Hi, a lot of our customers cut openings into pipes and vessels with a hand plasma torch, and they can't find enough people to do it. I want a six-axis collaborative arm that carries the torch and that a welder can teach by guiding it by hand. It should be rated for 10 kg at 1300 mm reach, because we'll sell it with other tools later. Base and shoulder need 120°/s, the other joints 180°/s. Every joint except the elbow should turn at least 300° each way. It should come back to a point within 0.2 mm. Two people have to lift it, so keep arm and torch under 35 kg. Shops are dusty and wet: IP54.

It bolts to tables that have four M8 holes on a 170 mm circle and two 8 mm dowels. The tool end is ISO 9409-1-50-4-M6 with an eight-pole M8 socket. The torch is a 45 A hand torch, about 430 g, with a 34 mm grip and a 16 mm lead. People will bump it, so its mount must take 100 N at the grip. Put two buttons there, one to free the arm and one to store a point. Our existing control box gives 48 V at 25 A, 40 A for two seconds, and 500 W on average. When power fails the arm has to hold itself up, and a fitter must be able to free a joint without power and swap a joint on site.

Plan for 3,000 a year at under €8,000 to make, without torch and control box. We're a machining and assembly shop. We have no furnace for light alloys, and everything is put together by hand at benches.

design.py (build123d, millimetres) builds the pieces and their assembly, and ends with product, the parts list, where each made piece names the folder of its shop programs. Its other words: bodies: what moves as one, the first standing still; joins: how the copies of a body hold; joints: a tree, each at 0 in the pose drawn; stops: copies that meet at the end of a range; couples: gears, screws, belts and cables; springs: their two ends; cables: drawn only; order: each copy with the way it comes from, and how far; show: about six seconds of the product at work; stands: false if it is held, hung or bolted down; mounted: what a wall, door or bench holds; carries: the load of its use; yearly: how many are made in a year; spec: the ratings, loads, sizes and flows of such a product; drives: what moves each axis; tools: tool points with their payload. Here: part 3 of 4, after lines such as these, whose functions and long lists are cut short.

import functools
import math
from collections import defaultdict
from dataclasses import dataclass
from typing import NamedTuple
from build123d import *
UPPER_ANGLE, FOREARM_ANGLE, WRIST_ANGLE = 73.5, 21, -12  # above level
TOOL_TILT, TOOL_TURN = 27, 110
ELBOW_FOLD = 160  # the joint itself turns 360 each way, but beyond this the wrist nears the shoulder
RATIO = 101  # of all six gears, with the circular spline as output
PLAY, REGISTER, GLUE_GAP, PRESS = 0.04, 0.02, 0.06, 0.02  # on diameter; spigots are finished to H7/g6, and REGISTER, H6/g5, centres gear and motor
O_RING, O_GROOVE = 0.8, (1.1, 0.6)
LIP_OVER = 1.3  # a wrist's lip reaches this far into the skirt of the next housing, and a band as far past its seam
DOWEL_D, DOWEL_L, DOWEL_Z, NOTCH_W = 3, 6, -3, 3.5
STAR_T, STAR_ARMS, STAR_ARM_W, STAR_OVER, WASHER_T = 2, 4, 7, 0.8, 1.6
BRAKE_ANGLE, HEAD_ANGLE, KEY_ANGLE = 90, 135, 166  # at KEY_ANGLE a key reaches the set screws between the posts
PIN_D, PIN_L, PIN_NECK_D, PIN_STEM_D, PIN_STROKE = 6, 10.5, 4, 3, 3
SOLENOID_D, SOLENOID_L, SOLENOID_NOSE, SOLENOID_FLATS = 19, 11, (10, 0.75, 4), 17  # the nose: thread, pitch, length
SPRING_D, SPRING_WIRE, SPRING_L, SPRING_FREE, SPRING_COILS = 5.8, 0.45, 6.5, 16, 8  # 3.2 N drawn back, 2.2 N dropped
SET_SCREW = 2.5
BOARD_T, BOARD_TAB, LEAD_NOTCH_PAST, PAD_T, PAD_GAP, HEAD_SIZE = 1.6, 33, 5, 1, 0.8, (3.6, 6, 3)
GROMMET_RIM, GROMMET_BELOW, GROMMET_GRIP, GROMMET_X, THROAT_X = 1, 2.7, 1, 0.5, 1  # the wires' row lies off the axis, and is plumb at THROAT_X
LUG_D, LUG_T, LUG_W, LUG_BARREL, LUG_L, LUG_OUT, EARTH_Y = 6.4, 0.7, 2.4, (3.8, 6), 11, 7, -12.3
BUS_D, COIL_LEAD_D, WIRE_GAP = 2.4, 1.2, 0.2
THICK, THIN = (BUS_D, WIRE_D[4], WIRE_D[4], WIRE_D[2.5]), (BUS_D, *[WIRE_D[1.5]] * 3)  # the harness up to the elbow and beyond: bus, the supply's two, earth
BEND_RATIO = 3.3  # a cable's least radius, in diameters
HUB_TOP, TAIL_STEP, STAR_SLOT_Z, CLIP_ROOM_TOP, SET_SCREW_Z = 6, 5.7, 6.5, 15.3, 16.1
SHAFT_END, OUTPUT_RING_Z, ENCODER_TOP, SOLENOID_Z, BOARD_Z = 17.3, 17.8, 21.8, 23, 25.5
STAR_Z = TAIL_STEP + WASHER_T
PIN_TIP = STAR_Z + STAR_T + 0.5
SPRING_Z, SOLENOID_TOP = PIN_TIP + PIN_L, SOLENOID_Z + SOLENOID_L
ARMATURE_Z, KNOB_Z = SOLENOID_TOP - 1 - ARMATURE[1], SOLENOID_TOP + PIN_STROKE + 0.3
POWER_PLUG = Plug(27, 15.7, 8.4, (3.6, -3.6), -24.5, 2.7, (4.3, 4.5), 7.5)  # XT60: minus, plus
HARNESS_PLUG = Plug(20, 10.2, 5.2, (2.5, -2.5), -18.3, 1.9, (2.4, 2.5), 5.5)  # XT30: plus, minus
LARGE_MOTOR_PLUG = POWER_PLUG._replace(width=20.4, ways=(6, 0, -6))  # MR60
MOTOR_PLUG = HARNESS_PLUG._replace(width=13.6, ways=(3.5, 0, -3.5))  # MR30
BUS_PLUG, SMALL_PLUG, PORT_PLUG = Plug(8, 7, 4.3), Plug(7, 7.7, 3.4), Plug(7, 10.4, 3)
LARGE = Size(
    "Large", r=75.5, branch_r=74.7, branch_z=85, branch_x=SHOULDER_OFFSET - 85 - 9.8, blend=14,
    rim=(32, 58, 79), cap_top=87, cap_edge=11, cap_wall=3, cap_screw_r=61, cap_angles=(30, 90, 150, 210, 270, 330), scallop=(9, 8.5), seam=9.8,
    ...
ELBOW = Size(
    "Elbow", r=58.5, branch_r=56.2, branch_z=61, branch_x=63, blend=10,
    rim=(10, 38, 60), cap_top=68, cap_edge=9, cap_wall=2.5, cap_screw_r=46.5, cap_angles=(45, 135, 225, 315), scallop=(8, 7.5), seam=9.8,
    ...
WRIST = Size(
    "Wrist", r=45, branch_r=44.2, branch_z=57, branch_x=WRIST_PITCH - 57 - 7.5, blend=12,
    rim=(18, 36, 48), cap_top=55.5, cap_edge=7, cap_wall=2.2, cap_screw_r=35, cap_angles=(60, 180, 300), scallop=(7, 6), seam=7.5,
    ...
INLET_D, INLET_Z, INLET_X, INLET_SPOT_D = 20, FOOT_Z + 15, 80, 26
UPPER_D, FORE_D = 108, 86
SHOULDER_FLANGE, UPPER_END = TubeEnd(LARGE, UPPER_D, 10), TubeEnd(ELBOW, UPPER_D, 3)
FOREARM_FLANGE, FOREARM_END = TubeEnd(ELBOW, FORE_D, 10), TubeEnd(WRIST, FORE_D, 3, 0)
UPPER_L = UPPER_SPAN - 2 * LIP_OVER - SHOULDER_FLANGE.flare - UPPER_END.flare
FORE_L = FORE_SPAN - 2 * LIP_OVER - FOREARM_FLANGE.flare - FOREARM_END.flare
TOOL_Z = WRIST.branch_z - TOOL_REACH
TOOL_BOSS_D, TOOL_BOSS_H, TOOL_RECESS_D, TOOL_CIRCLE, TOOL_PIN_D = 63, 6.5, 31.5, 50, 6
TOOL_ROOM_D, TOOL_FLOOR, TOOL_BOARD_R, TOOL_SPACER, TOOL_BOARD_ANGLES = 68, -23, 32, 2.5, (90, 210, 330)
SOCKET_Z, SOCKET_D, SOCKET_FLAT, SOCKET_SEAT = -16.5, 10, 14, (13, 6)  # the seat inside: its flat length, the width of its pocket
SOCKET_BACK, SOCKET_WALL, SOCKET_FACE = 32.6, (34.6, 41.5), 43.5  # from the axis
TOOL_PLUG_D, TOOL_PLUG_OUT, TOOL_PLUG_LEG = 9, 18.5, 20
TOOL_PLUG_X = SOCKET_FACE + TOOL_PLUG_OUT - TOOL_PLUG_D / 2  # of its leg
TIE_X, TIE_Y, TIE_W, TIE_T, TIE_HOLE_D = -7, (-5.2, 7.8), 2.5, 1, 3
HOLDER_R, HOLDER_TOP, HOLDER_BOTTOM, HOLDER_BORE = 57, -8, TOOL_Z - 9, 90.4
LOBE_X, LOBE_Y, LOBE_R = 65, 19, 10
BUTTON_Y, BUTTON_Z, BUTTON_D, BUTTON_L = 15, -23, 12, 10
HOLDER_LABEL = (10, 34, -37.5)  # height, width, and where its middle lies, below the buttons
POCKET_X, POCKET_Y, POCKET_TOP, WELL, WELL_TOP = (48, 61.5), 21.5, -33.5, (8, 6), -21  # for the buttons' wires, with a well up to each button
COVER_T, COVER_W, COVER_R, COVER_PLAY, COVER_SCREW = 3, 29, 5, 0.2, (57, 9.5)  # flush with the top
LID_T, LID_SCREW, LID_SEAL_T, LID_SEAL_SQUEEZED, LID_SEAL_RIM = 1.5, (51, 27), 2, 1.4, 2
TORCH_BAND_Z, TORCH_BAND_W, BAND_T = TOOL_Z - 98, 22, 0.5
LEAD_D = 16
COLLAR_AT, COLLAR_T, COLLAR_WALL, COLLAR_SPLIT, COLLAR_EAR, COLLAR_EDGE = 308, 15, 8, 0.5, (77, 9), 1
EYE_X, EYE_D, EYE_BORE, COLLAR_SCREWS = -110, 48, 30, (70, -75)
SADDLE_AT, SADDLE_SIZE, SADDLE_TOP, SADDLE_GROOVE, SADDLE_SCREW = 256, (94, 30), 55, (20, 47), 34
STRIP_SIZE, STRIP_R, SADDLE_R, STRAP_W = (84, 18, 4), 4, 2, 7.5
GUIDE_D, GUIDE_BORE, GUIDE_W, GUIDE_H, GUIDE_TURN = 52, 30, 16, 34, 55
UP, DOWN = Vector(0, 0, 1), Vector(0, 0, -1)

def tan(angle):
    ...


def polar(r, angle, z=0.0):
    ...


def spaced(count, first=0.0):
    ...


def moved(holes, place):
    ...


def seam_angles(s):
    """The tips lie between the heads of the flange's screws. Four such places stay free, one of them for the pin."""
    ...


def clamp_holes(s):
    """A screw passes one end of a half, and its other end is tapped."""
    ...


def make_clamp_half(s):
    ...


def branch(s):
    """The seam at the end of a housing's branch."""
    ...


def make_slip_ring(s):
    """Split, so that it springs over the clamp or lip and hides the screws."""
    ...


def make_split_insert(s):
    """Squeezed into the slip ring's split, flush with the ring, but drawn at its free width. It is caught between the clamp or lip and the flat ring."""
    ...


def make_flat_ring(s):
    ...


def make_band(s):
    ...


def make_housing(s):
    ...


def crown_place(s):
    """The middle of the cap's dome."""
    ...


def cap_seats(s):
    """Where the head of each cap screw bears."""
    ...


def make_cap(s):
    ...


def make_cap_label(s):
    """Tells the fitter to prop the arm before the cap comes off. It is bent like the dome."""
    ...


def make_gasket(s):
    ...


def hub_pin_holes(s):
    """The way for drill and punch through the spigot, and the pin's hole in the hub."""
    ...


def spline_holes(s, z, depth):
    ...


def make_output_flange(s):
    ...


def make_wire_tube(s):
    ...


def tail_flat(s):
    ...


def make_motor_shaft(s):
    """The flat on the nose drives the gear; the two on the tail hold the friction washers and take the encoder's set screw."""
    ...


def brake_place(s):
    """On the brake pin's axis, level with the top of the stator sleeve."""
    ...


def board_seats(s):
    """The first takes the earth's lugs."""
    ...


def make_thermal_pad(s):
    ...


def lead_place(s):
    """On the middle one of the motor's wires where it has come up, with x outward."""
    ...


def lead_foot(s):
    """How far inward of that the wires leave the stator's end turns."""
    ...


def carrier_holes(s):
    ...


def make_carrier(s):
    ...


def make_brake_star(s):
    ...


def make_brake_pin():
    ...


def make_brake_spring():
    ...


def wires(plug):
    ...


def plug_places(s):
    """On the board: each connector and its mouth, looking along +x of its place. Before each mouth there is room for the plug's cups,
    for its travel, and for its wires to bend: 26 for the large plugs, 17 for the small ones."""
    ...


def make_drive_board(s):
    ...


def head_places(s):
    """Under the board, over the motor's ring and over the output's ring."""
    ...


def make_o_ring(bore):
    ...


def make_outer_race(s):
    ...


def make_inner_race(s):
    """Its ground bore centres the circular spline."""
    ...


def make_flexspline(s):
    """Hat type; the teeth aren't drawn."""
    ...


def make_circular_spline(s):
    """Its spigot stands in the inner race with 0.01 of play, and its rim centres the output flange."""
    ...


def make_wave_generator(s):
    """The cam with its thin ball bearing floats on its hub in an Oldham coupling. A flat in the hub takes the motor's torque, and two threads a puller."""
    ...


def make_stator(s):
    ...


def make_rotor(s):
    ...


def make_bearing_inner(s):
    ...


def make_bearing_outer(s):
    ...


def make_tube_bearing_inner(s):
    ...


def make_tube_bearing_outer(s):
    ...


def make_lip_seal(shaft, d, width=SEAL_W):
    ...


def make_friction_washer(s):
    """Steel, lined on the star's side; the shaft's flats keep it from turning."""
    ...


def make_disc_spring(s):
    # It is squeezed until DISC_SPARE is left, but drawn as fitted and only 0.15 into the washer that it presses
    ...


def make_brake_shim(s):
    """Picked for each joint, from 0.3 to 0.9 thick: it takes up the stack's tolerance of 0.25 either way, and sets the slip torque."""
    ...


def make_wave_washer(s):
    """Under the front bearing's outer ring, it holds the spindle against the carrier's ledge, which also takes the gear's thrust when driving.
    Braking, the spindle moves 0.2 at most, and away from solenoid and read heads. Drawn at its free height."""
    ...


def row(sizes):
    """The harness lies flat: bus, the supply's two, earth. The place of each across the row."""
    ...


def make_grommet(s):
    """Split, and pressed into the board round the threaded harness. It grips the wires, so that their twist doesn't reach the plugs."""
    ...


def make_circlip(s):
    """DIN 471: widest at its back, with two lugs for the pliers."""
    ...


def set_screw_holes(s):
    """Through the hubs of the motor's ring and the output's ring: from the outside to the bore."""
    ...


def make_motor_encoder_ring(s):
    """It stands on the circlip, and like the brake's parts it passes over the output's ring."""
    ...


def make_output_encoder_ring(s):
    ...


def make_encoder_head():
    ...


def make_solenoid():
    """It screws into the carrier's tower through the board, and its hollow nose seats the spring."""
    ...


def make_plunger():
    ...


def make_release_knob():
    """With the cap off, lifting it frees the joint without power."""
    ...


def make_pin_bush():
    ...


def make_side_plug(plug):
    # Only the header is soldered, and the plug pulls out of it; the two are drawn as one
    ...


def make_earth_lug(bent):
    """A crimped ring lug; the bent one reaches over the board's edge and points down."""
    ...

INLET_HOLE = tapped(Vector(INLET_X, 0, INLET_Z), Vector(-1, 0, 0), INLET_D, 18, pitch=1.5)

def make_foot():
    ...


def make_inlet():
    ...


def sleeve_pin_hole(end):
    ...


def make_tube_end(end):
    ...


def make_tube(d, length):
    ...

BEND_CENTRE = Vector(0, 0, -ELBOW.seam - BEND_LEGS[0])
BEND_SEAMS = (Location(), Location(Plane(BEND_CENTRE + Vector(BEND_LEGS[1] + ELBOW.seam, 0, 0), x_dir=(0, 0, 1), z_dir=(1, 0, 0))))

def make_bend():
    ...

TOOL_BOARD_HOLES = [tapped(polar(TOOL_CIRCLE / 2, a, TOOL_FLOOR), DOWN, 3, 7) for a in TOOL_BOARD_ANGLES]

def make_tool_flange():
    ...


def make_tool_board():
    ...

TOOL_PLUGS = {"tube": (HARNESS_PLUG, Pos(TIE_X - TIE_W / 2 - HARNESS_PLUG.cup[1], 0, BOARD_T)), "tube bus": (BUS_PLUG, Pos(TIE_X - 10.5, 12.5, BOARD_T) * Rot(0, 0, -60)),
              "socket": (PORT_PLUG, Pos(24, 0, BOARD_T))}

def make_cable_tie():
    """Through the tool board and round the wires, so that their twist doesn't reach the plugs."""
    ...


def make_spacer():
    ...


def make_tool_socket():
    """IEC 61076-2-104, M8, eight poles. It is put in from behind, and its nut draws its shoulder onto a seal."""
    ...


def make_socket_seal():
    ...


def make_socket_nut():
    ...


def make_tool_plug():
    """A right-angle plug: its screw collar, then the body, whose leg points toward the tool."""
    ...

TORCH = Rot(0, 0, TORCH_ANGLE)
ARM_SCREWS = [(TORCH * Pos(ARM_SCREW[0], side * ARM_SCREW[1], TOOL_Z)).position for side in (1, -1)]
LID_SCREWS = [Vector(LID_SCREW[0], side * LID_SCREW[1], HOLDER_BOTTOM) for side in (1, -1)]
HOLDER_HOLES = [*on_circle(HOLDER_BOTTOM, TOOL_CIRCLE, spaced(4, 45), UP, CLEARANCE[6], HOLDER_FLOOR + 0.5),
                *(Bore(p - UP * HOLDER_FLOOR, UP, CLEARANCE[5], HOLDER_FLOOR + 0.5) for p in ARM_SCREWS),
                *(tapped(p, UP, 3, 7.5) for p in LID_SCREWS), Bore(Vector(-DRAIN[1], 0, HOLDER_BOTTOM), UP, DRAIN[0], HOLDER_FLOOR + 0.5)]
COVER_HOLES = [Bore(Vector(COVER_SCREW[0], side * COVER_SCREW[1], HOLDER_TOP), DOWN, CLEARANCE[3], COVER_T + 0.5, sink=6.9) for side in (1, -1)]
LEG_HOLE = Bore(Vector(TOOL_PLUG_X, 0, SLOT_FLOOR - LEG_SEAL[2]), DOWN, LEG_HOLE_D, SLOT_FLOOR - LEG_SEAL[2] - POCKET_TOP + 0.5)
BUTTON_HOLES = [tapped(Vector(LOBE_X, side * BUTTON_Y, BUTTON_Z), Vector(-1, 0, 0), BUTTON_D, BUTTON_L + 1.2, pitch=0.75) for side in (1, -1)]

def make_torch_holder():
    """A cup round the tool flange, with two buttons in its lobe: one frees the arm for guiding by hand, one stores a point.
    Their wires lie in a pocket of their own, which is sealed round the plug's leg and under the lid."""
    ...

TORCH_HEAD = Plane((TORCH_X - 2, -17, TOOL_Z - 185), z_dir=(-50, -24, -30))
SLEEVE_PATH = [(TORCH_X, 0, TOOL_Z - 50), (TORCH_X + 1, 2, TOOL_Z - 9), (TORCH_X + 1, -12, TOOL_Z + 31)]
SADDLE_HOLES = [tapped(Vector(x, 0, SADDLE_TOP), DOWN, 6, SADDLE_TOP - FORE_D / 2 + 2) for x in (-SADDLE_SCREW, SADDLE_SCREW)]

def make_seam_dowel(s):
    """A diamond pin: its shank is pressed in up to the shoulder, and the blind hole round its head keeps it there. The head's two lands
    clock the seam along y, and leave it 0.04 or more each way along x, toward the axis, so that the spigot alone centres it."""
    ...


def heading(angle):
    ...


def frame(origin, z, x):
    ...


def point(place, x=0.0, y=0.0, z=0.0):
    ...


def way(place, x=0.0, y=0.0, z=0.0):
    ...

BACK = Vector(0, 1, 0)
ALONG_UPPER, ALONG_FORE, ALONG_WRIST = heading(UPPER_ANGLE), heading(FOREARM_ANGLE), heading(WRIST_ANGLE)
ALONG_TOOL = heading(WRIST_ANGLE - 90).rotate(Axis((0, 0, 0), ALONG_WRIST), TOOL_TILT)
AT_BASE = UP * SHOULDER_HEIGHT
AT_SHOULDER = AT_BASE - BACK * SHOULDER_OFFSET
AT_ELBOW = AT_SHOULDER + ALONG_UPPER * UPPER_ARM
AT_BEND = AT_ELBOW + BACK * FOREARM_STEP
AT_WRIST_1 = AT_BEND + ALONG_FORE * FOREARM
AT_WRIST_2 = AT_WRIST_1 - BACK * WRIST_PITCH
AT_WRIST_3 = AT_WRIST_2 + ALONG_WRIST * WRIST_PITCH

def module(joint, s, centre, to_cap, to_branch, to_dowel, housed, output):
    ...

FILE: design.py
MODULES = BASE, SHOULDER, ELBOW_JOINT, WRIST_1, WRIST_2, WRIST_3 = (
    module("base", LARGE, AT_BASE, UP, -BACK, BACK, "shoulder link", "foot"),
    module("shoulder", LARGE, AT_SHOULDER, -BACK, ALONG_UPPER, UP, "upper arm", "shoulder link"),
    module("elbow", ELBOW, AT_ELBOW, -BACK, -ALONG_UPPER, ALONG_FORE, "upper arm", "forearm"),
    module("wrist 1", WRIST, AT_WRIST_1, BACK, -ALONG_FORE, -ALONG_WRIST, "forearm", "wrist 1 link"),
    module("wrist 2", WRIST, AT_WRIST_2, -ALONG_WRIST, BACK, -ALONG_TOOL, "wrist 1 link", "wrist 2 link"),
    module("wrist 3", WRIST, AT_WRIST_3, -ALONG_TOOL, -ALONG_WRIST, ALONG_WRIST.rotate(Axis((0, 0, 0), ALONG_TOOL), TOOL_TURN), "wrist 2 link", "tool"))
TOOL = WRIST_3.seam
COLLAR = frame(AT_SHOULDER + ALONG_UPPER * COLLAR_AT, ALONG_UPPER, heading(UPPER_ANGLE - 90))
SADDLE = frame(AT_BEND + ALONG_FORE * SADDLE_AT, heading(FOREARM_ANGLE + 90), ALONG_FORE)
LEAD_RING = SADDLE * Pos(0, 0, SADDLE_TOP + STRIP_SIZE[2]) * Rot(0, 0, -GUIDE_TURN)

# ---- Copies, joins and order of assembly. Every screw is set with threadlocker, and those of gears and V-clamps are class 12.9
places, fasteners = defaultdict(list), {}
bodies = defaultdict(list, {name: [] for name in ("foot", "shoulder link", "upper arm", "forearm", "wrist 1 link", "wrist 2 link", "tool")})
joins, joints, couples, drives, stops, springs, order = [], [], [], [], [], [], []


def listed(vector):
    return [round(v, 4) for v in vector]


def copy(piece, body, place):
    places[piece].append(place)
    bodies[body].append(name := f"{piece}-{len(places[piece])}")
    return name


def put(steps, names, come_from=None, travel=200):
    steps.append({"put": names, **({"from": listed(come_from), "travel": travel} if come_from else {})})


def fit(steps, piece, body, place, come_from=None, travel=200, join=None):
    """One copy, put in with one straight move; join: (the copy that holds it, how)."""
    put(steps, [name := copy(piece, body, place)], come_from, travel)
    if join:
        joins.append([name, *join])
    return name


def screw_in(steps, standard, d, length, body, spots, outward, travel=60):
    piece = f"{dict(ISO4762='Cap', ISO7380='Button', ISO10642='Countersunk')[standard]} screw M{d}x{length}"
    fasteners[piece] = (standard, d, length)
    put(steps, [copy(piece, body, Location(Plane(p, z_dir=outward))) for p in spots], outward, travel)


def as_group(steps, name, own, come_from, travel=200):
    steps.append({"group": name, "steps": own})
    put(steps, [f"@{name}"], come_from, travel)


def press_dowel(steps, s, seam, body, into):
    if s.vee:
        fit(steps, f"{s.name} seam dowel", body, seam * Pos(s.dowel[-1], 0, s.lip_top), way(seam, z=-1), 20, (into, "press"))
    else:
        fit(steps, "Seam pin", body, seam * Pos(s.spigot_d / 2 + 2.5 - DOWEL_L, 0, DOWEL_Z) * Rot(0, 90, 0), way(seam, x=1), 20, (into, "press"))


def close_seam(steps, s, seam, body, sides):
    """sides: the two copies that meet there."""
    _, d, length = s.seam_screws
    if s.vee:
        halves = [seam, seam * Rot(0, 0, 180)]
        for place in halves:
            half = fit(steps, f"{s.name} clamp half", body, place, way(place, y=1), s.lip_d)
            joins.extend([half, side, "clamp"] for side in sides)
        for place in halves:
            screw_in(steps, "ISO4762", d, length, body, [point(place, *clamp_holes(s)[0].at)], way(place, y=1))
    else:
        for a in seam_angles(s):
            screw_in(steps, "ISO10642", d, length, body, [point(seam, *polar(s.lip_r - 0.1, a, s.screw_z))], way(seam, *polar(1, a)), length + 4)


def solder_plugs(steps, plugs, body, deck, board):
    names = {POWER_PLUG: "Power plug", HARNESS_PLUG: "Harness plug", LARGE_MOTOR_PLUG: "Large motor plug", MOTOR_PLUG: "Motor plug",
             BUS_PLUG: "Bus plug", SMALL_PLUG: "Small plug", PORT_PLUG: "Port plug"}
    for plug, place in plugs.values():
        fit(steps, names[plug], body, deck * place, way(deck, z=1), 15, (board, "solder"))


housings, flanges, boards = {}, {}, {}

def build_joint(m):
    """The steps that build one joint module on the bench. It opens again from both ends without breaking a bond."""
    s, at, steps = m.size, m.place, []
    rotor, clutch, pin, cap_way = f"{m.joint} rotor", f"{m.joint} brake star", f"{m.joint} brake pin", way(at, z=1)
    keyed, brake = at * Rot(0, 0, KEY_ANGLE), at * brake_place(s)
    named, high = lambda piece: f"{s.name} {piece}", lambda z, place=keyed: place * Pos(0, 0, s.sleeve_z + z)

    def bearing(own, z, side, kind="bearing", inside=rotor, outside=m.housed):
        rings = [copy(named(f"{kind} inner ring"), inside, at * Pos(0, 0, z)), copy(named(f"{kind} outer ring"), outside, at * Pos(0, 0, z))]
        put(own, rings, cap_way * side)
        return rings

    def o_ring(own, piece, body, z, side):
        """In a face at z that looks toward the cap (+1) or away from it (-1)."""
        fit(own, named(piece), body, at * Pos(0, 0, z - side * O_GROOVE[1] / 2), cap_way * side, 10)

    def set_screw(body, hole, tip):
        fasteners[piece := f"Set screw M{SET_SCREW}x{s.set_screw_l}"] = ("ISO4026", SET_SCREW, s.set_screw_l)
        fit(steps, piece, body, high(hole.at.Z) * Pos(tip + s.set_screw_l, 0, 0) * Rot(0, 90, 0), way(keyed, x=1), 10)

    # Motor. The wire tube's bearing is pressed into the bare shaft, which stands on its nose; the tube slides into it later.
    # Both main bearings are pressed on the spindle, and slide in their seats
    housing = housings[m] = fit(steps, named("housing"), m.housed, at)
    fit(steps, named("shaft seal"), m.housed, at * Pos(0, 0, s.seal_z), cap_way, join=(housing, "press"))
    fit(steps, named("wave washer"), m.housed, at * Pos(0, 0, s.washer_z), cap_way)
    stator = fit(steps, named("stator"), m.housed, at, cap_way, join=(housing, "glue"))
    spindle, plate = [], []
    shaft = fit(spindle, named("motor shaft"), rotor, keyed)
    joins.append([bearing(spindle, s.sleeve_z + TAIL_STEP, 1, "tube bearing", m.output, rotor)[1], shaft, "press"])
    magnets = fit(spindle, named("rotor"), rotor, at, cap_way, 80, (shaft, "glue"))
    joins.extend([bearing(spindle, z, side)[0], shaft, "press"] for z, side in ((s.front_z, -1), (s.rear_z, 1)))
    as_group(steps, f"{m.joint} spindle", spindle, cap_way)
    carrier = fit(plate, named("carrier"), m.housed, at)
    fit(plate, "Pin bush", m.housed, brake * Pos(0, 0, PIN_TIP), cap_way, 30, (carrier, "press"))
    fit(plate, named("thermal pad"), m.housed, high(BOARD_Z - PAD_GAP, at), cap_way, 30, (carrier, "glue"))
    as_group(steps, f"{m.joint} carrier", plate, cap_way)
    screw_in(steps, "ISO4762", 3, 10, m.housed, [point(at, *h.at) for h in carrier_holes(s)[:4]], cap_way, 120)

    # Gear and output. Four O-rings and three lip seals, one of them the output bearing's own, keep the grease in
    cup, races, rigid, output = [], [], [], []
    hat = fit(cup, named("flexspline"), m.housed, at)
    o_ring(cup, "brim O-ring", m.housed, s.floor_z, 1)
    as_group(steps, f"{m.joint} flexspline", cup, -cap_way, 80)
    put(races, [copy(named("outer race"), m.housed, at), copy(named("inner race"), m.output, m.seam)])
    o_ring(races, "brim O-ring", m.housed, s.floor_z - 2.5, 1)
    as_group(steps, f"{m.joint} output bearing", races, -cap_way, 80)
    count, d, length, circle, first = s.gear_screws
    screw_in(steps, "ISO4762", d, length, m.housed, [point(at, *polar(circle / 2, a, s.race_z)) for a in spaced(count, first)], -cap_way, 80)
    spline = fit(rigid, named("circular spline"), m.output, m.seam)
    o_ring(rigid, "spline O-ring", m.output, s.flange_z + s.spline_t, 1)
    o_ring(rigid, "spline O-ring", m.output, s.flange_z, -1)
    as_group(steps, f"{m.joint} circular spline", rigid, -cap_way, 40)
    # The splines meet while the flexspline is still round. The wave generator comes last, with the output turned slowly so that the teeth
    # find their mesh on both sides alike, and with the shaft's tail on a support so that the press spares the bearings
    wave = fit(steps, named("wave generator"), rotor, keyed, -cap_way, 60, (shaft, "press"))
    fit(steps, named("tube seal"), rotor, at * Pos(0, 0, s.wave_z), -cap_way, 30, (wave, "press"))
    flange = flanges[m] = fit(output, named("output flange"), m.output, m.seam)
    fit(output, named("wire tube"), m.output, m.seam, cap_way, 30, (flange, "glue"))
    fit(output, "Hub pin", m.output, m.seam * Pos(hub_pin_holes(s)[1].at + Vector(0.2, 0, 0)) * Rot(0, 90, 0), way(m.seam, x=-1), s.r, (flange, "press"))
    press_dowel(output, s, m.seam, m.output, flange)
    as_group(steps, f"{m.joint} output", output, -cap_way)
    _, d, length, _ = s.flange_screws
    screw_in(steps, "ISO4762", d, length, m.output, [point(m.seam, *h.at) for h in spline_holes(s, s.head_z, 0)], -cap_way)
    fit(steps, named("output encoder ring"), m.output, high(0), cap_way, 80)
    set_screw(m.output, set_screw_holes(s)[1], s.tube_d / 2 - 0.5 - REGISTER / 2)

    # Brake: the star slips between two lined washers (friction 0.35) at 480 N m at base and shoulder, 200 at the elbow and 85 at the
    # wrists. That is above the drives' peak, and with the gears' own friction still under their momentary limits of 840, 370 and 190
    fit(steps, named("friction washer"), rotor, high(TAIL_STEP), cap_way)
    star = fit(steps, named("brake star"), clutch, high(STAR_Z, at), cap_way)
    washer = fit(steps, named("friction washer"), rotor, high(STAR_Z + STAR_T), cap_way)
    fit(steps, named("disc spring"), rotor, high(0), cap_way)
    fit(steps, named("brake shim"), rotor, high(s.shim_z), cap_way)
    fit(steps, named("circlip"), rotor, high(s.clip_z), cap_way, join=(shaft, "snap"))
    fit(steps, named("motor encoder ring"), rotor, high(0), cap_way)
    set_screw(rotor, set_screw_holes(s)[0], tail_flat(s))

    # Board; the motor's wires come up through its notch, and their plug is pushed in on top
    deck, card = high(BOARD_Z, at), []
    board = boards[m] = fit(card, named("drive board"), m.housed, deck)
    solder_plugs(card, plug_places(s), m.housed, deck, board)
    for place in head_places(s):
        fit(card, "Encoder head", m.housed, deck * place, -cap_way, 15, (board, "solder"))
    as_group(steps, f"{m.joint} board", card, cap_way, 80)
    screw_in(steps, "ISO7380", 3, 8, m.housed, [point(at, *(p + UP * BOARD_T)) for p in board_seats(s)[1:]], cap_way)

    # The spring drops the pin between the star's arms, in 4 ms. To free it, the motor first backs the star off
    bolt = fit(steps, "Brake pin", pin, brake, cap_way, 60)
    spring = fit(steps, "Brake spring", m.housed, brake * Pos(0, 0, SPRING_Z), cap_way, 40)
    solenoid, plunger = copy("Solenoid", m.housed, brake), copy("Plunger", pin, brake)
    put(steps, [solenoid, plunger], cap_way, 40)
    fit(steps, "Release knob", pin, brake * Pos(0, 0, KNOB_Z), cap_way, 20)

    # Motion: the output turns once for 101 turns of the rotor
    carried = m in (BASE, SHOULDER)
    centre, axis = listed(at.position), listed(cap_way)
    fold = FOREARM_ANGLE - UPPER_ANGLE
    zero = {"shoulder": UPPER_ANGLE, "wrist 1": FOREARM_ANGLE - WRIST_ANGLE, "wrist 2": 90 - TOOL_TILT}.get(m.joint, 0)
    span = [-ELBOW_FOLD - fold, ELBOW_FOLD - fold] if m is ELBOW_JOINT else [-360 - zero, 360 - zero]
    on, moves = (m.output, m.housed) if carried else (m.housed, m.output)
    joints.extend([
        {"name": m.joint, "type": "hinge", "on": on, "moves": moves, "at": centre, "axis": axis, "range": span},
        {"name": rotor, "type": "hinge", "on": m.housed, "moves": rotor, "at": centre, "axis": axis},
        {"name": clutch, "type": "hinge", "on": rotor, "moves": clutch, "at": centre, "axis": axis, "holds_by": [washer, star]},
        {"name": pin, "type": "slide", "on": m.housed, "moves": pin, "at": listed(point(brake, z=SOLENOID_Z)), "axis": listed(-cap_way), "range": [0, PIN_STROKE]}])
    couples.append({"follows": rotor, "drive": m.joint, "ratio": -RATIO if carried else RATIO, "between": [wave, hat if carried else spline], "unit": True})
    drives.extend([{"joint": m.joint, "by": [stator, magnets], "rated": s.rating[0], "peak": s.rating[1], "speed": s.rating[2], "brake": True},
                   {"joint": pin, "by": [solenoid, plunger], "rated": 5, "peak": 6, "speed": 200}])  # held shut; pulling in at full stroke, 4 N when hot
    stops.extend([{"joint": pin, "at": 0, "between": [plunger, solenoid]}, {"joint": pin, "at": PIN_STROKE, "between": [bolt, carrier]}])
    springs.append({"copy": spring, "from": [pin, listed(point(brake, z=SPRING_Z))], "to": [m.housed, listed(point(brake, z=SPRING_Z + SPRING_L))]})
    return steps


def build_tube(piece, body, ends):
    """ends: (piece, its sizes, its seam) for both ends."""
    steps, (_, first, seam) = [], ends[0]
    tube = fit(steps, piece, body, seam * Pos(0, 0, LIP_OVER + first.flare))
    for name, end, seam in ends:
        bonded, hole = fit(steps, name, body, seam, way(seam, z=-1), 40, (tube, "glue")), moved([sleeve_pin_hole(end)], seam)[0]
        fit(steps, "Tube pin", body, Location(Plane(hole.at + hole.along * 0.1, z_dir=hole.along)), -hole.along, 20, (bonded, "press"))
        press_dowel(steps, end.size, seam, body, bonded)
    return steps, tube


# The arm goes together from the base out, and any joint comes out at its seams; base and shoulder are joined before they go onto the foot
foot = fit(order, "Foot", "foot", BASE.seam)
fit(order, "Inlet", "foot", BASE.seam * Pos(INLET_HOLE.at) * Rot(0, 90, 0), way(BASE.seam, x=1), 30)
waist = build_joint(BASE)
as_group(waist, "shoulder joint", build_joint(SHOULDER), -BACK, 40)
close_seam(waist, LARGE, SHOULDER.seam, "shoulder link", (housings[BASE], flanges[SHOULDER]))
as_group(order, "base and shoulder joints", waist, UP, 40)
close_seam(order, LARGE, BASE.seam, "foot", (foot, flanges[BASE]))

FIXED_SEAMS = [(LARGE, SHOULDER.place * branch(LARGE), "upper arm"), (ELBOW, ELBOW_JOINT.place * branch(ELBOW), "upper arm"),
               (ELBOW, ELBOW_JOINT.seam * BEND_SEAMS[1], "forearm"), (WRIST, WRIST_1.place * branch(WRIST), "forearm")]
limb, upper_tube = build_tube("Upper tube", "upper arm", [("Shoulder flange", SHOULDER_FLANGE, FIXED_SEAMS[0][1]), ("Upper tube end", UPPER_END, FIXED_SEAMS[1][1])])
as_group(order, "upper tube", limb, ALONG_UPPER, 40)
close_seam(order, *FIXED_SEAMS[0], (housings[SHOULDER], "Shoulder flange-1"))
as_group(order, "elbow joint", build_joint(ELBOW_JOINT), ALONG_UPPER, 40)
close_seam(order, *FIXED_SEAMS[1], (housings[ELBOW_JOINT], "Upper tube end-1"))
bend = fit(order, "Bend", "forearm", ELBOW_JOINT.seam, BACK, 40)
close_seam(order, ELBOW, ELBOW_JOINT.seam, "forearm", (bend, flanges[ELBOW_JOINT]))
limb, fore_tube = build_tube("Forearm tube", "forearm", [("Forearm flange", FOREARM_FLANGE, FIXED_SEAMS[2][1]), ("Forearm tube end", FOREARM_END, FIXED_SEAMS[3][1])])
as_group(order, "forearm tube", limb, ALONG_FORE, 40)
close_seam(order, *FIXED_SEAMS[2], (bend, "Forearm flange-1"))
as_group(order, "wrist 1 joint", build_joint(WRIST_1), ALONG_FORE, 40)
close_seam(order, *FIXED_SEAMS[3], (housings[WRIST_1], "Forearm tube end-1"))
for before, m in ((WRIST_1, WRIST_2), (WRIST_2, WRIST_3)):
    as_group(order, f"{m.joint} joint", build_joint(m), way(before.seam, z=-1), 40)
    close_seam(order, WRIST, before.seam, before.output, (housings[m], flanges[before]))

hand, card, TOOL_DECK = [], [], TOOL * Pos(0, 0, TOOL_FLOOR + TOOL_SPACER)
tool_flange = fit(hand, "Tool flange", "tool", TOOL)
SOCKET, port = TOOL * Pos(SOCKET_FACE, 0, SOCKET_Z) * Rot(0, 90, 0), []
fit(port, "Tool socket", "tool", SOCKET)
fit(port, "Socket seal", "tool", SOCKET * Pos(0, 0, SOCKET_WALL[0] - SOCKET_FACE), way(TOOL, x=1), 20)
hand += [{"group": "tool socket", "steps": port}, {"put": ["@tool socket"], "path": [listed(way(TOOL, x=-1) * 20), listed(-ALONG_TOOL * 40)]}]
fit(hand, "Socket nut", "tool", SOCKET, way(TOOL, x=1), 20)
put(hand, [copy("Board spacer", "tool", TOOL * Pos(h.at)) for h in TOOL_BOARD_HOLES], -ALONG_TOOL, 40)
tool_board = fit(card, "Tool board", "tool", TOOL_DECK)
solder_plugs(card, TOOL_PLUGS, "tool", TOOL_DECK, tool_board)
card.append({"put": [tie := copy("Cable tie", "tool", TOOL_DECK * Pos(TIE_X, 0, 0))], "in_place": "tied"})
joins.append([tie, tool_board, "tie"])
as_group(hand, "tool board", card, -ALONG_TOOL, 40)
*TOOL_SEATS, TOOL_STUD = (h.at + UP * (TOOL_SPACER + BOARD_T) for h in TOOL_BOARD_HOLES)
TOOL_LUG = TOOL * Pos(TOOL_STUD) * Rot(0, 0, 160)
fit(hand, "Earth lug", "tool", TOOL_LUG, -ALONG_TOOL, 40)
screw_in(hand, "ISO7380", 3, 10, "tool", [*(point(TOOL, *p) for p in TOOL_SEATS), point(TOOL_LUG, z=LUG_T)], -ALONG_TOOL)
as_group(order, "tool flange", hand, ALONG_TOOL, 40)
close_seam(order, WRIST, TOOL, "tool", (tool_flange, flanges[WRIST_3]))


def earth_lugs(m):
    """On the board's first screw: the bent lug toward the branch, and on it the straight one toward the tube."""
    stud = m.place * Pos(board_seats(m.size)[0] + UP * BOARD_T)
    return stud, stud * Pos(0, 0, LUG_T) * Rot(0, 0, 180)


# The harness follows a draw wire as each seam is closed, with the joint at mid-travel; all its plugs and lugs pass the tubes and the boards' holes.
# The tails of inlet and tool are fast at their far ends first. Each run is then plugged in on top of the boards, and gripped by its grommet.
# Rings, bands and caps close the arm. The slip rings open at their split, which an insert then fills. The rubber rings are endless:
# each waits on the barrel beside its seam until that is screwed, and is then rolled into its groove
for m in MODULES:
    s, cap_way, lugs = m.size, way(m.place, z=1), earth_lugs(m)
    fit(order, f"{s.name} grommet", m.housed, m.place * Pos(0, 0, s.board_z), cap_way, 20, (boards[m], "press"))
    for piece, place in zip(("Bent earth lug", "Earth lug"), lugs):
        fit(order, piece, m.housed, place, cap_way, 40)
    screw_in(order, "ISO7380", 3, 10, m.housed, [point(lugs[1], z=LUG_T)], cap_way)
    quarter = m.seam * Rot(0, 0, 90)  # the slip ring's split lies over solid metal, away from the clamp's
    order.append({"put": [copy(f"{s.name} slip ring", m.output, quarter)], "in_place": "opened"})
    fit(order, f"{s.name} split insert", m.output, quarter, way(quarter, x=-1), 10)
    order.append({"put": [copy(f"{s.name} flat ring", m.housed, m.place)], "in_place": "threaded"})
    fit(order, f"{s.name} gasket", m.housed, m.place, cap_way, 80)
    labelled = []  # the moulder delivers the cap with its label fused on
    cap = fit(labelled, f"{s.name} cap", m.housed, m.place)
    fit(labelled, f"{s.name} cap label", m.housed, m.place * crown_place(s) * Pos(0, 0, 0.01), cap_way, 30, (cap, "weld"))
    as_group(order, f"{m.joint} cap", labelled, cap_way, 80)
    screw_in(order, "ISO7380", 3, 8, m.housed, [point(m.place, *p) for p in cap_seats(s)], cap_way, 30)
for (s, seam, body), seat in zip(FIXED_SEAMS, ("Shoulder flange-1", "Upper tube end-1", "Forearm flange-1", housings[WRIST_1])):
    order.append({"put": [band := copy(f"{s.name} band", body, seam)], "in_place": "threaded"})
    joins.append([band, seat, "press"])

# Torch; the tool's plug is screwed tight before the holder goes over it
fit(order, "Tool plug", "tool", SOCKET, way(TOOL, x=1), 20)
grip = []
holder = fit(grip, "Torch holder", "tool", TOOL)
fit(grip, "Tool dowel", "tool", TOOL * Pos(polar(TOOL_CIRCLE / 2, 0, TOOL_Z - 6)), -ALONG_TOOL, 40, (holder, "press"))
arm = fit(grip, "Torch arm", "tool", TOOL * TORCH * Pos(0, 0, HOLDER_BOTTOM), ALONG_TOOL, 20)
screw_in(grip, "ISO4762", 5, 20, "tool", [point(TOOL, *p) for p in ARM_SCREWS], -ALONG_TOOL)
put(grip, [copy("Button", "tool", TOOL * Pos(h.at) * Rot(0, 90, 0)) for h in BUTTON_HOLES], way(TOOL, x=1), 20)
fit(grip, "Holder label", "tool", TOOL * Pos(LOBE_X, 0, HOLDER_LABEL[2]) * Rot(0, 90, 0), way(TOOL, x=1), 20, (holder, "glue"))
fit(grip, "Leg seal", "tool", TOOL * Pos(LEG_HOLE.at), -ALONG_TOOL, 40, (holder, "press"))
as_group(order, "torch holder", grip, ALONG_TOOL, 40)
screw_in(order, "ISO4762", 6, 16, "tool", [point(TOOL, *h.at) for h in HOLDER_HOLES[:4]], ALONG_TOOL, 30)
fit(order, "Holder cover", "tool", TOOL * Pos(0, 0, HOLDER_TOP - COVER_T), way(TOOL, z=1), 8)
put(order, [copy("Cover screw", "tool", TOOL * Pos(h.at + DOWN * 0.1)) for h in COVER_HOLES], -ALONG_TOOL, 12)
fit(order, "Lid seal", "tool", TOOL * Pos(0, 0, HOLDER_BOTTOM), ALONG_TOOL, 20)
fit(order, "Holder lid", "tool", TOOL * Pos(0, 0, HOLDER_BOTTOM - LID_T), ALONG_TOOL, 20)
screw_in(order, "ISO7380", 3, 8, "tool", [point(TOOL, *(p + DOWN * LID_T)) for p in LID_SCREWS], ALONG_TOOL, 20)
torch, nozzle = copy("Torch", "tool", TOOL * TORCH), copy("Torch nozzle", "tool", TOOL * TORCH * TORCH_HEAD.location)
put(order, [torch, nozzle], way(TOOL * TORCH, x=1), 120)
order.append({"put": [band := copy("Torch band", "tool", TOOL * TORCH * Pos(0, 0, TORCH_BAND_Z))], "in_place": "opened"})
joins += [[band, torch, "clamp"], [band, arm, "clamp"]]

# Lead holders
fit(order, "Collar back", "upper arm", COLLAR, BACK, 30, (upper_tube, "clamp"))
fit(order, "Collar front", "upper arm", COLLAR * Rot(180, 0, 0), -BACK, 30, (upper_tube, "clamp"))
screw_in(order, "ISO4762", 5, 16, "upper arm", [point(COLLAR, x, -COLLAR_EAR[1]) for x in COLLAR_SCREWS], -BACK)
saddle = fit(order, "Saddle", "forearm", SADDLE, way(SADDLE, z=1), 30)
for x in (-STRAP_W / 2 - 1, STRAP_W / 2 + 1):
    order.append({"put": [band := copy("Strap", "forearm", frame(point(SADDLE, x), ALONG_FORE, way(SADDLE, z=1)))], "in_place": "opened"})
    joins += [[band, fore_tube, "clamp"], [band, saddle, "clamp"]]
guide = []
fit(guide, "Strip", "forearm", SADDLE * Pos(0, 0, SADDLE_TOP))
fit(guide, "Lead ring", "forearm", LEAD_RING, way(SADDLE, z=1), 30)
fit(guide, "Lock nut", "forearm", SADDLE * Pos(0, 0, SADDLE_TOP) * Rot(180, 0, 0), way(SADDLE, z=-1), 20)
as_group(order, "lead guide", guide, way(SADDLE, z=1), 30)
screw_in(order, "ISO4762", 6, 14, "forearm", [point(SADDLE, h.at.X, 0, SADDLE_TOP + STRIP_SIZE[2]) for h in SADDLE_HOLES], way(SADDLE, z=1), 30)


# ---- Cables. The harness's four wires are numbered as they lie in their row: bus, the supply's two in the order of their plug's ways, earth
def station(body, place, at, along):
    """A point of a cable, with its heading."""
    return body, point(place, *at), way(place, *along)


def backward(stations):
    return [(body, at, -along) for body, at, along in reversed(stations)]


def bent(first, last):
    """A bend, with a station half way round it."""
    (body, a, out), (_, b, into) = first, last
    handle = 0.39 * (b - a).length
    return [first, (body, (a + b) / 2 + (out - into) * 0.375 * handle, (b - a - (out + into) * handle / 2).normalized()), last]


def dive(first, ahead, last, radius):
    """From a plug: it swings toward the last station at a corner that lies ahead, and then turns into that station's line."""
    (body, start, out), (_, end, into) = first, last
    over = end - into * radius
    toward = (over - start - out * ahead).normalized()
    leg = radius * tan(toward.get_angle(into) / 2)
    lead_in = [first, (body, start + out * (ahead - 5), out)] if ahead > 8 else [first]
    return lead_in + bent((body, over - toward * leg, toward), (body, over + into * leg, into))


def loose(k, sizes, first, last, place, length, beside):
    """Slack along -z of place, from one body to the next: the row opens to a ring, winds half a turn and back, and ends lying along beside."""
    lie, twist = row(sizes), math.degrees(math.atan2(-way(place, x=1).dot(beside), way(place, y=1).dot(beside)))

    def spot(t):
        swell = math.sin(math.pi * t) ** 2
        return point(place * Rot(0, 0, twist * math.sin(math.pi * t / 2) ** 2 - math.copysign(180, twist) * swell), swell * lie[(2, 0, 3, 1)[k]], lie[k], -length * t)

    return [(first if n < 5 else last, spot(n / 10), (spot(n / 10 + 0.001) - spot(n / 10 - 0.001)).normalized()) for n in range(1, 11)]


def mouth(body, deck, plugs, side, k):
    """Where the bus, 48 V or 0 V leaves its plug."""
    plug, place = plugs[side if k else f"{side} bus"]
    return station(body, deck * place, (plug.cup[1], plug.ways[k - 1] if k else 0, plug.height / 2), (1, 0, 0))


def through_tube(m, k, beside):
    """From the board through its grommet and down the wire tube. Nothing grips it at the far end, so the twist spreads on to the next bend."""
    s, deck, sizes = m.size, m.place * Pos(0, 0, m.size.board_z), wires(m.size.plugs[0])
    radius, grip = BEND_RATIO * sizes[k], BOARD_T + s.plugs[0].height / 2 - BEND_RATIO * sizes[1]
    if k in (1, 2):
        top = bent(mouth(m.housed, deck, plug_places(s), "tube", k), station(m.housed, deck, (THROAT_X, row(sizes)[k], grip), (0, 0, -1)))
    else:
        lug = station(m.housed, earth_lugs(m)[1], (LUG_L, 0, LUG_BARREL[0] / 2), (1, 0, 0))
        first, ahead = (lug, board_seats(s)[0].X - LUG_L - 14) if k else (mouth(m.housed, deck, plug_places(s), "tube", k), 3)
        top = dive(first, ahead, station(m.housed, deck, (GROMMET_X, row(sizes)[k], -GROMMET_BELOW), (0, 0, -1)), radius)
    return top + loose(k, sizes, m.housed, m.output, deck * Pos(0, 0, grip), s.board_z + grip - s.flange_under, beside)


def to_branch(m, k):
    """From the board over its edge, down beside the stator, and out through the window."""
    s, sizes = m.size, wires(m.size.plugs[1])
    radius, y = BEND_RATIO * sizes[1], row(sizes)[k]
    if k == 3:
        top = [station(m.housed, earth_lugs(m)[0], (LUG_OUT, 0, -1.5 - LUG_BARREL[1]), (0, 0, -1))]
    else:
        level, over = s.board_z + BOARD_T + (s.plugs[1] if k else BUS_PLUG).height / 2, BEND_RATIO * sizes[k]
        first = mouth(m.housed, m.place * Pos(0, 0, s.board_z), plug_places(s), "branch", k)
        free = (point(m.place, s.drop_x, y, level) - first[1]).length - over
        top = dive(first, min(free / 2, 4), station(m.housed, m.place, (s.drop_x, y, level - over), (0, 0, -1)), over)
    return top + bent(station(m.housed, m.place, (s.drop_x, y, s.branch_z + radius), (0, 0, -1)), station(m.housed, m.place, (s.drop_x + radius, y, s.branch_z), (1, 0, 0)))


def along_arm(k, body, place, m):
    """From place along an arm's tube to the board of the joint at its end."""
    sizes = wires(m.size.plugs[1])
    length = (point(m.place, m.size.drop_x + BEND_RATIO * sizes[1], 0, m.size.branch_z) - place.position).length
    return loose(k, sizes, body, body, place, length, way(m.place, y=1))[:-1] + backward(to_branch(m, k))


def harness(k):
    """The seven runs of one wire of the row, each with its harness's sizes."""
    thick, thin, radius = row(THICK)[k], row(THIN)[k], BEND_RATIO * THICK[1]
    across = lambda place: way(place, y=1)
    inlet = [*bent(station("foot", BASE.seam, (0, thick, INLET_Z + radius), (0, 0, -1)), station("foot", BASE.seam, (radius, thick, INLET_Z), (1, 0, 0))),
             station("foot", BASE.seam, (INLET_X - 13, thick, INLET_Z), (1, 0, 0))]
    upper = SHOULDER.place * Pos(LARGE.drop_x + radius, 0, LARGE.branch_z) * Rot(0, -90, 0)
    corner = ELBOW_JOINT.seam * Pos(BEND_CENTRE)
    turn = bent(station("forearm", corner, (0, thin, 30), (0, 0, -1)), station("forearm", corner, (30, thin, 0), (1, 0, 0)))
    level, radius = BOARD_T + HARNESS_PLUG.height / 2, BEND_RATIO * THIN[k]
    rise = station("tool", TOOL_DECK, (TIE_X + radius, thin, level + radius), (0, 0, 1))
    if k == 3:
        tail = dive(station("tool", TOOL_LUG, (LUG_L, 0, LUG_BARREL[0] / 2), (1, 0, 0)), 1.5, rise, radius)
    else:
        tied = station("tool", TOOL_DECK, (TIE_X, HARNESS_PLUG.ways[k - 1] if k else TIE_Y[1] - 2.3, level), (1, 0, 0))
        tail = [mouth("tool", TOOL_DECK, TOOL_PLUGS, "tube", k), *bent(tied, rise)]
    return [(THICK, backward(through_tube(BASE, k, across(BASE.seam)) + inlet)),
            (THICK, to_branch(BASE, k) + backward(through_tube(SHOULDER, k, across(BASE.place)))),
            (THICK, to_branch(SHOULDER, k) + along_arm(k, "upper arm", upper, ELBOW_JOINT)),
            (THIN, through_tube(ELBOW_JOINT, k, across(corner)) + turn + along_arm(k, "forearm", corner * Pos(30, 0, 0) * Rot(0, -90, 0), WRIST_1)),
            (THIN, through_tube(WRIST_1, k, across(WRIST_2.place)) + backward(to_branch(WRIST_2, k))),
            (THIN, through_tube(WRIST_2, k, across(WRIST_3.place)) + backward(to_branch(WRIST_3, k))),
            (THIN, through_tube(WRIST_3, k, across(TOOL)) + backward(tail))]


def phase_wire(m, k):
    """One of the motor's three: from the stator's end turns up through carrier and board, side by side, and fanned out to the plug's cups."""
    s, (plug, place) = m.size, plug_places(m.size)["motor"]
    at, radius, beside = m.place * Pos(0, 0, s.board_z) * place, BEND_RATIO * s.lead_d, (1 - k) * (s.lead_d + WIRE_GAP)
    return [station(m.housed, m.place * Pos(0, -beside, 0) * lead_place(s), (-lead_foot(s), 0, s.stator_top), (0, 0, 1)), *bent(
        station(m.housed, at, (plug.cup[1] + radius, beside, plug.height / 2 - radius), (0, 0, 1)), station(m.housed, at, (plug.cup[1], plug.ways[k], plug.height / 2), (-1, 0, 0)))]


def cable(d, finish, stations):
    return {"d": d, "finish": finish, "through": [[body, listed(at), listed(along)] for body, at, along in stations]}


WIRE_COLOURS = {THICK: ("grey", "black", "red", "#7fb52a"), THIN: ("grey", "red", "black", "#7fb52a")}  # red on each plug's plus
cables = [cable(sizes[k], f"{WIRE_COLOURS[sizes][k]} plastic", run) for k in range(4) for sizes, run in harness(k)]
for m in MODULES:
    s, level = m.size, BOARD_Z + BOARD_T + SMALL_PLUG.height / 2
    coil = m.place * Pos(0, 0, s.board_z) * plug_places(s)["brake"][1]
    cables += [*(cable(s.lead_d, "black rubber", phase_wire(m, k)) for k in range(3)),
               cable(COIL_LEAD_D, "blue plastic", bent(station(m.housed, m.place * brake_place(s) * Rot(0, 0, 56), (SOLENOID_D / 2 - 0.1, 0, level), (1, 0, 0)),
                                                       station(m.housed, coil, (0, 0, SMALL_PLUG.height / 2), (-1, 0, 0))))]
cables.append(cable(3.2, "grey plastic", [station("tool", TOOL_DECK * TOOL_PLUGS["socket"][1], (0, 0, PORT_PLUG.height / 2 + 0.2), (1, 0, 0)), station("tool", TOOL, (SOCKET_BACK, 0, SOCKET_Z), (1, 0, 0))]))
LEG = TOOL * Pos(TOOL_PLUG_X, 0, SOCKET_Z - TOOL_PLUG_LEG)
cables += [cable(1.2, finish, [*bent(station("tool", LEG, (apart, side, 0), (0, 0, -1)), station("tool", LEG, (apart - 2, side * 5.5, -4.5), (-0.5, side, 0))),
                               station("tool", TOOL, (POCKET_X[0] + 2.2, side * (BUTTON_Y + apart), POCKET_TOP - 1), (0, 0, 1)),
                               *bent(station("tool", TOOL, (POCKET_X[0] + 2.2, side * (BUTTON_Y + apart), BUTTON_Z - 5), (0, 0, 1)),
                                     station("tool", TOOL, (LOBE_X - BUTTON_L, side * (BUTTON_Y + apart), BUTTON_Z), (1, 0, 0)))])
           for side in (1, -1) for apart, finish in ((0.8, "red plastic"), (-0.8, "white plastic"))]

# The torch lead: over the wrist, through the ring and the eye, with a loop of slack behind the elbow
WORLD = Location()
cables.append(cable(LEAD_D, "#55565a rubber", [
    station("tool", TOOL * TORCH, SLEEVE_PATH[2], Edge.make_three_point_arc(*SLEEVE_PATH) % 1),
    station("wrist 2 link", WORLD, (795, -236, 860), (-8, -2, 6)),
    station("wrist 1 link", WORLD, (701, -228, 898), (-9, 3, 3)),
    station("forearm", WORLD, (569, -165, 922), (-9, 5, 1)),
    station("forearm", WORLD, (458, -100, 922), (-8, 5, -2)),
    station("forearm", LEAD_RING, (0, 0, GUIDE_H), (-1, 0, 0)),
    station("forearm", WORLD, (351, 22, 826), (-2, 5, -9)),
    station("forearm", WORLD, (347, 36, 724), (-2, 0, -10)),
    station("forearm", WORLD, (302, 15, 599), (-6, -3, -8)),
    station("upper arm", WORLD, (212, -35, 537), (-9, -4, -3)),
    station("upper arm", WORLD, (104, -72, 518), (-9, -4, -2)),
    station("upper arm", WORLD, (0, -120, 489), (-6, -7, -4)),
    station("upper arm", COLLAR, (EYE_X, 0, 0), (0, 0, -1)),
    station("upper arm", WORLD, (-57, -178, 371), (-4, 1, -9)),
    station("upper arm", WORLD, (-83, -150, 285), (-4, 4, -8)),
    station("foot", WORLD, (-155, -60, 159), (-3, 6, -8)),
    station("foot", WORLD, (-200, 90, 8), (-3, 10, 0))]))


STAND_BY, STAND_OFF = (-40, -14, 24, -15, 30, 40), (-3, -9, 13, 6, 1, 3)
CUT = [(5.1, -5, 6.5, 9.4, 4.9, 18.6), (7.7, -4.7, 2.1, 8, 7.7, 26.4), (5.1, -1.9, -6.6, -0.7, 4.9, 18.6), (0, 3.2, -16.5, -13.3, 0, 0),
       (-3.9, 9.7, -24.5, -24.9, -2.3, -21.2), (-5.1, 12.6, -24.5, -27.1, -2.2, -31.6), (-3.9, 8.1, -14.1, -16, -2.3, -21.2), (0, 0, 0, 0, 0, 0)]


def pose(angles, seconds, **more):
    return {"move": {m.joint: a for m, a in zip(MODULES, angles)}, "seconds": seconds, **more}


show = [pose(STAND_OFF, 0.5), pose(STAND_BY, 1.1), pose(STAND_OFF, 1.1), pose(CUT[-1], 0.5), *(pose(angles, 0.35, steady=True) for angles in CUT),
        {"move": {f"{m.joint} brake pin": PIN_STROKE for m in MODULES}, "seconds": 0.3}]


def copies(piece, shape):
    return [place * shape for place in places[piece]]


if __name__ == "__main__":
    assembly = Compound(children=[
        *copies("Foot", make_foot()),  # Foot
        *copies("Inlet", make_inlet()),  # Inlet
        *copies("Large housing", make_housing(LARGE)),  # Large housing
        *copies("Large cap", make_cap(LARGE)),  # Large cap
        *copies("Large gasket", make_gasket(LARGE)),  # Large gasket

        *copies("Large cap label", make_cap_label(LARGE)),  # Large cap label
        *copies("Large slip ring", make_slip_ring(LARGE)),  # Large slip ring
        *copies("Large split insert", make_split_insert(LARGE)),  # Large split insert
        *copies("Large flat ring", make_flat_ring(LARGE)),  # Large flat ring
        *copies("Large band", make_band(LARGE)),  # Large band
        *copies("Large clamp half", make_clamp_half(LARGE)),  # Large clamp half
        *copies("Large seam dowel", make_seam_dowel(LARGE)),  # Large seam dowel
        *copies("Large output flange", make_output_flange(LARGE)),  # Large output flange
        *copies("Large wire tube", make_wire_tube(LARGE)),  # Large wire tube
        *copies("Large motor shaft", make_motor_shaft(LARGE)),  # Large motor shaft
        *copies("Large carrier", make_carrier(LARGE)),  # Large carrier
        *copies("Large brake star", make_brake_star(LARGE)),  # Large brake star
        *copies("Large drive board", make_drive_board(LARGE)),  # Large drive board
        *copies("Large outer race", make_outer_race(LARGE)),  # Large outer race
        *copies("Large inner race", make_inner_race(LARGE)),  # Large inner race
        *copies("Large flexspline", make_flexspline(LARGE)),  # Large flexspline
        *copies("Large circular spline", make_circular_spline(LARGE)),  # Large circular spline
        *copies("Large wave generator", make_wave_generator(LARGE)),  # Large wave generator
        *copies("Large stator", make_stator(LARGE)),  # Large stator
        *copies("Large rotor", make_rotor(LARGE)),  # Large rotor
        *copies("Large bearing inner ring", make_bearing_inner(LARGE)),  # Large bearing inner ring
        *copies("Large bearing outer ring", make_bearing_outer(LARGE)),  # Large bearing outer ring
        *copies("Large tube bearing inner ring", make_tube_bearing_inner(LARGE)),  # Large tube bearing inner ring
        *copies("Large tube bearing outer ring", make_tube_bearing_outer(LARGE)),  # Large tube bearing outer ring
        *copies("Large brim O-ring", make_o_ring(LARGE.o_rings[0])),  # Large brim O-ring
        *copies("Large spline O-ring", make_o_ring(LARGE.o_rings[1])),  # Large spline O-ring
        *copies("Large thermal pad", make_thermal_pad(LARGE)),  # Large thermal pad
        *copies("Large shaft seal", make_lip_seal(LARGE.bearing[1], LARGE.seal_d)),  # Large shaft seal
        *copies("Large tube seal", make_lip_seal(LARGE.tube_d, LARGE.nose_d, LARGE.tube_seal_w)),  # Large tube seal
        *copies("Large grommet", make_grommet(LARGE)),  # Large grommet
        *copies("Large wave washer", make_wave_washer(LARGE)),  # Large wave washer
        *copies("Large friction washer", make_friction_washer(LARGE)),  # Large friction washer
        *copies("Large disc spring", make_disc_spring(LARGE)),  # Large disc spring
        *copies("Large brake shim", make_brake_shim(LARGE)),  # Large brake shim
        *copies("Large circlip", make_circlip(LARGE)),  # Large circlip
        *copies("Large motor encoder ring", make_motor_encoder_ring(LARGE)),  # Large motor encoder ring
        *copies("Large output encoder ring", make_output_encoder_ring(LARGE)),  # Large output encoder ring
        *copies("Elbow housing", make_housing(ELBOW)),  # Elbow housing
        *copies("Elbow cap", make_cap(ELBOW)),  # Elbow cap
        *copies("Elbow gasket", make_gasket(ELBOW)),  # Elbow gasket
        *copies("Elbow cap label", make_cap_label(ELBOW)),  # Elbow cap label
        *copies("Elbow slip ring", make_slip_ring(ELBOW)),  # Elbow slip ring
        *copies("Elbow split insert", make_split_insert(ELBOW)),  # Elbow split insert
        *copies("Elbow flat ring", make_flat_ring(ELBOW)),  # Elbow flat ring
        *copies("Elbow band", make_band(ELBOW)),  # Elbow band
        *copies("Elbow clamp half", make_clamp_half(ELBOW)),  # Elbow clamp half
        *copies("Elbow seam dowel", make_seam_dowel(ELBOW)),  # Elbow seam dowel
        *copies("Elbow output flange", make_output_flange(ELBOW)),  # Elbow output flange
        *copies("Elbow wire tube", make_wire_tube(ELBOW)),  # Elbow wire tube
        *copies("Elbow motor shaft", make_motor_shaft(ELBOW)),  # Elbow motor shaft
        *copies("Elbow carrier", make_carrier(ELBOW)),  # Elbow carrier
        *copies("Elbow brake star", make_brake_star(ELBOW)),  # Elbow brake star
        *copies("Elbow drive board", make_drive_board(ELBOW)),  # Elbow drive board
        *copies("Elbow outer race", make_outer_race(ELBOW)),  # Elbow outer race
        *copies("Elbow inner race", make_inner_race(ELBOW)),  # Elbow inner race
        *copies("Elbow flexspline", make_flexspline(ELBOW)),  # Elbow flexspline
        *copies("Elbow circular spline", make_circular_spline(ELBOW)),  # Elbow circular spline
        *copies("Elbow wave generator", make_wave_generator(ELBOW)),  # Elbow wave generator
        *copies("Elbow stator", make_stator(ELBOW)),  # Elbow stator
        *copies("Elbow rotor", make_rotor(ELBOW)),  # Elbow rotor
        *copies("Elbow bearing inner ring", make_bearing_inner(ELBOW)),  # Elbow bearing inner ring
        *copies("Elbow bearing outer ring", make_bearing_outer(ELBOW)),  # Elbow bearing outer ring
        *copies("Elbow tube bearing inner ring", make_tube_bearing_inner(ELBOW)),  # Elbow tube bearing inner ring
        *copies("Elbow tube bearing outer ring", make_tube_bearing_outer(ELBOW)),  # Elbow tube bearing outer ring
        *copies("Elbow brim O-ring", make_o_ring(ELBOW.o_rings[0])),  # Elbow brim O-ring
        *copies("Elbow spline O-ring", make_o_ring(ELBOW.o_rings[1])),  # Elbow spline O-ring
        *copies("Elbow thermal pad", make_thermal_pad(ELBOW)),  # Elbow thermal pad
        *copies("Elbow shaft seal", make_lip_seal(ELBOW.bearing[1], ELBOW.seal_d)),  # Elbow shaft seal
        *copies("Elbow tube seal", make_lip_seal(ELBOW.tube_d, ELBOW.nose_d, ELBOW.tube_seal_w)),  # Elbow tube seal
        *copies("Elbow grommet", make_grommet(ELBOW)),  # Elbow grommet
        *copies("Elbow wave washer", make_wave_washer(ELBOW)),  # Elbow wave washer
        *copies("Elbow friction washer", make_friction_washer(ELBOW)),  # Elbow friction washer
        *copies("Elbow disc spring", make_disc_spring(ELBOW)),  # Elbow disc spring
        *copies("Elbow brake shim", make_brake_shim(ELBOW)),  # Elbow brake shim
        *copies("Elbow circlip", make_circlip(ELBOW)),  # Elbow circlip
        *copies("Elbow motor encoder ring", make_motor_encoder_ring(ELBOW)),  # Elbow motor encoder ring
        *copies("Elbow output encoder ring", make_output_encoder_ring(ELBOW)),  # Elbow output encoder ring
        *copies("Wrist housing", make_housing(WRIST)),  # Wrist housing
        *copies("Wrist cap", make_cap(WRIST)),  # Wrist cap
        *copies("Wrist gasket", make_gasket(WRIST)),  # Wrist gasket
        *copies("Wrist cap label", make_cap_label(WRIST)),  # Wrist cap label
        *copies("Wrist slip ring", make_slip_ring(WRIST)),  # Wrist slip ring
        *copies("Wrist split insert", make_split_insert(WRIST)),  # Wrist split insert
        *copies("Wrist flat ring", make_flat_ring(WRIST)),  # Wrist flat ring
        *copies("Wrist band", make_band(WRIST)),  # Wrist band
        *copies("Wrist output flange", make_output_flange(WRIST)),  # Wrist output flange
        *copies("Wrist wire tube", make_wire_tube(WRIST)),  # Wrist wire tube
        *copies("Wrist motor shaft", make_motor_shaft(WRIST)),  # Wrist motor shaft
        *copies("Wrist carrier", make_carrier(WRIST)),  # Wrist carrier
        *copies("Wrist brake star", make_brake_star(WRIST)),  # Wrist brake star
        *copies("Wrist drive board", make_drive_board(WRIST)),  # Wrist drive board
        *copies("Wrist outer race", make_outer_race(WRIST)),  # Wrist outer race
        *copies("Wrist inner race", make_inner_race(WRIST)),  # Wrist inner race
        *copies("Wrist flexspline", make_flexspline(WRIST)),  # Wrist flexspline
        *copies("Wrist circular spline", make_circular_spline(WRIST)),  # Wrist circular spline
        *copies("Wrist wave generator", make_wave_generator(WRIST)),  # Wrist wave generator
        *copies("Wrist stator", make_stator(WRIST)),  # Wrist stator
        *copies("Wrist rotor", make_rotor(WRIST)),  # Wrist rotor
        *copies("Wrist bearing inner ring", make_bearing_inner(WRIST)),  # Wrist bearing inner ring
        *copies("Wrist bearing outer ring", make_bearing_outer(WRIST)),  # Wrist bearing outer ring
        *copies("Wrist tube bearing inner ring", make_tube_bearing_inner(WRIST)),  # Wrist tube bearing inner ring
        *copies("Wrist tube bearing outer ring", make_tube_bearing_outer(WRIST)),  # Wrist tube bearing outer ring
        *copies("Wrist brim O-ring", make_o_ring(WRIST.o_rings[0])),  # Wrist brim O-ring
        *copies("Wrist spline O-ring", make_o_ring(WRIST.o_rings[1])),  # Wrist spline O-ring
        *copies("Wrist thermal pad", make_thermal_pad(WRIST)),  # Wrist thermal pad
        *copies("Wrist shaft seal", make_lip_seal(WRIST.bearing[1], WRIST.seal_d)),  # Wrist shaft seal
        *copies("Wrist tube seal", make_lip_seal(WRIST.tube_d, WRIST.nose_d, WRIST.tube_seal_w)),  # Wrist tube seal
        *copies("Wrist grommet", make_grommet(WRIST)),  # Wrist grommet
        *copies("Wrist wave washer", make_wave_washer(WRIST)),  # Wrist wave washer
        *copies("Wrist friction washer", make_friction_washer(WRIST)),  # Wrist friction washer
        *copies("Wrist disc spring", make_disc_spring(WRIST)),  # Wrist disc spring
        *copies("Wrist brake shim", make_brake_shim(WRIST)),  # Wrist brake shim
        *copies("Wrist circlip", make_circlip(WRIST)),  # Wrist circlip
        *copies("Wrist motor encoder ring", make_motor_encoder_ring(WRIST)),  # Wrist motor encoder ring
        *copies("Wrist output encoder ring", make_output_encoder_ring(WRIST)),  # Wrist output encoder ring
        *copies("Solenoid", make_solenoid()),  # Solenoid
        *copies("Plunger", make_plunger()),  # Plunger
        *copies("Brake pin", make_brake_pin()),  # Brake pin
        *copies("Brake spring", make_brake_spring()),  # Brake spring
        *copies("Pin bush", make_pin_bush()),  # Pin bush
        *copies("Release knob", make_release_knob()),  # Release knob
        *copies("Encoder head", make_encoder_head()),  # Encoder head
        *copies("Power plug", make_side_plug(POWER_PLUG)),  # Power plug
        *copies("Bus plug", make_side_plug(BUS_PLUG)),  # Bus plug
        *copies("Harness plug", make_side_plug(HARNESS_PLUG)),  # Harness plug
        *copies("Small plug", make_side_plug(SMALL_PLUG)),  # Small plug
        *copies("Port plug", make_side_plug(PORT_PLUG)),  # Port plug
        *copies("Large motor plug", make_side_plug(LARGE_MOTOR_PLUG)),  # Large motor plug
        *copies("Motor plug", make_side_plug(MOTOR_PLUG)),  # Motor plug
        *copies("Earth lug", make_earth_lug(False)),  # Earth lug
        *copies("Bent earth lug", make_earth_lug(True)),  # Bent earth lug
        *copies("Cable tie", make_cable_tie()),  # Cable tie
        *copies("Upper tube", make_tube(UPPER_D, UPPER_L)),  # Upper tube
        *copies("Shoulder flange", make_tube_end(SHOULDER_FLANGE)),  # Shoulder flange
        *copies("Upper tube end", make_tube_end(UPPER_END)),  # Upper tube end
        *copies("Bend", make_bend()),  # Bend
        *copies("Forearm tube", make_tube(FORE_D, FORE_L)),  # Forearm tube
        *copies("Forearm flange", make_tube_end(FOREARM_FLANGE)),  # Forearm flange
        *copies("Forearm tube end", make_tube_end(FOREARM_END)),  # Forearm tube end
        *copies("Tool flange", make_tool_flange()),  # Tool flange
        *copies("Tool board", make_tool_board()),  # Tool board
        *copies("Board spacer", make_spacer()),  # Board spacer
        *copies("Tool socket", make_tool_socket()),  # Tool socket
        *copies("Socket seal", make_socket_seal()),  # Socket seal
        *copies("Socket nut", make_socket_nut()),  # Socket nut
        *copies("Tool plug", make_tool_plug()),  # Tool plug
        *copies("Torch holder", make_torch_holder()),  # Torch holder
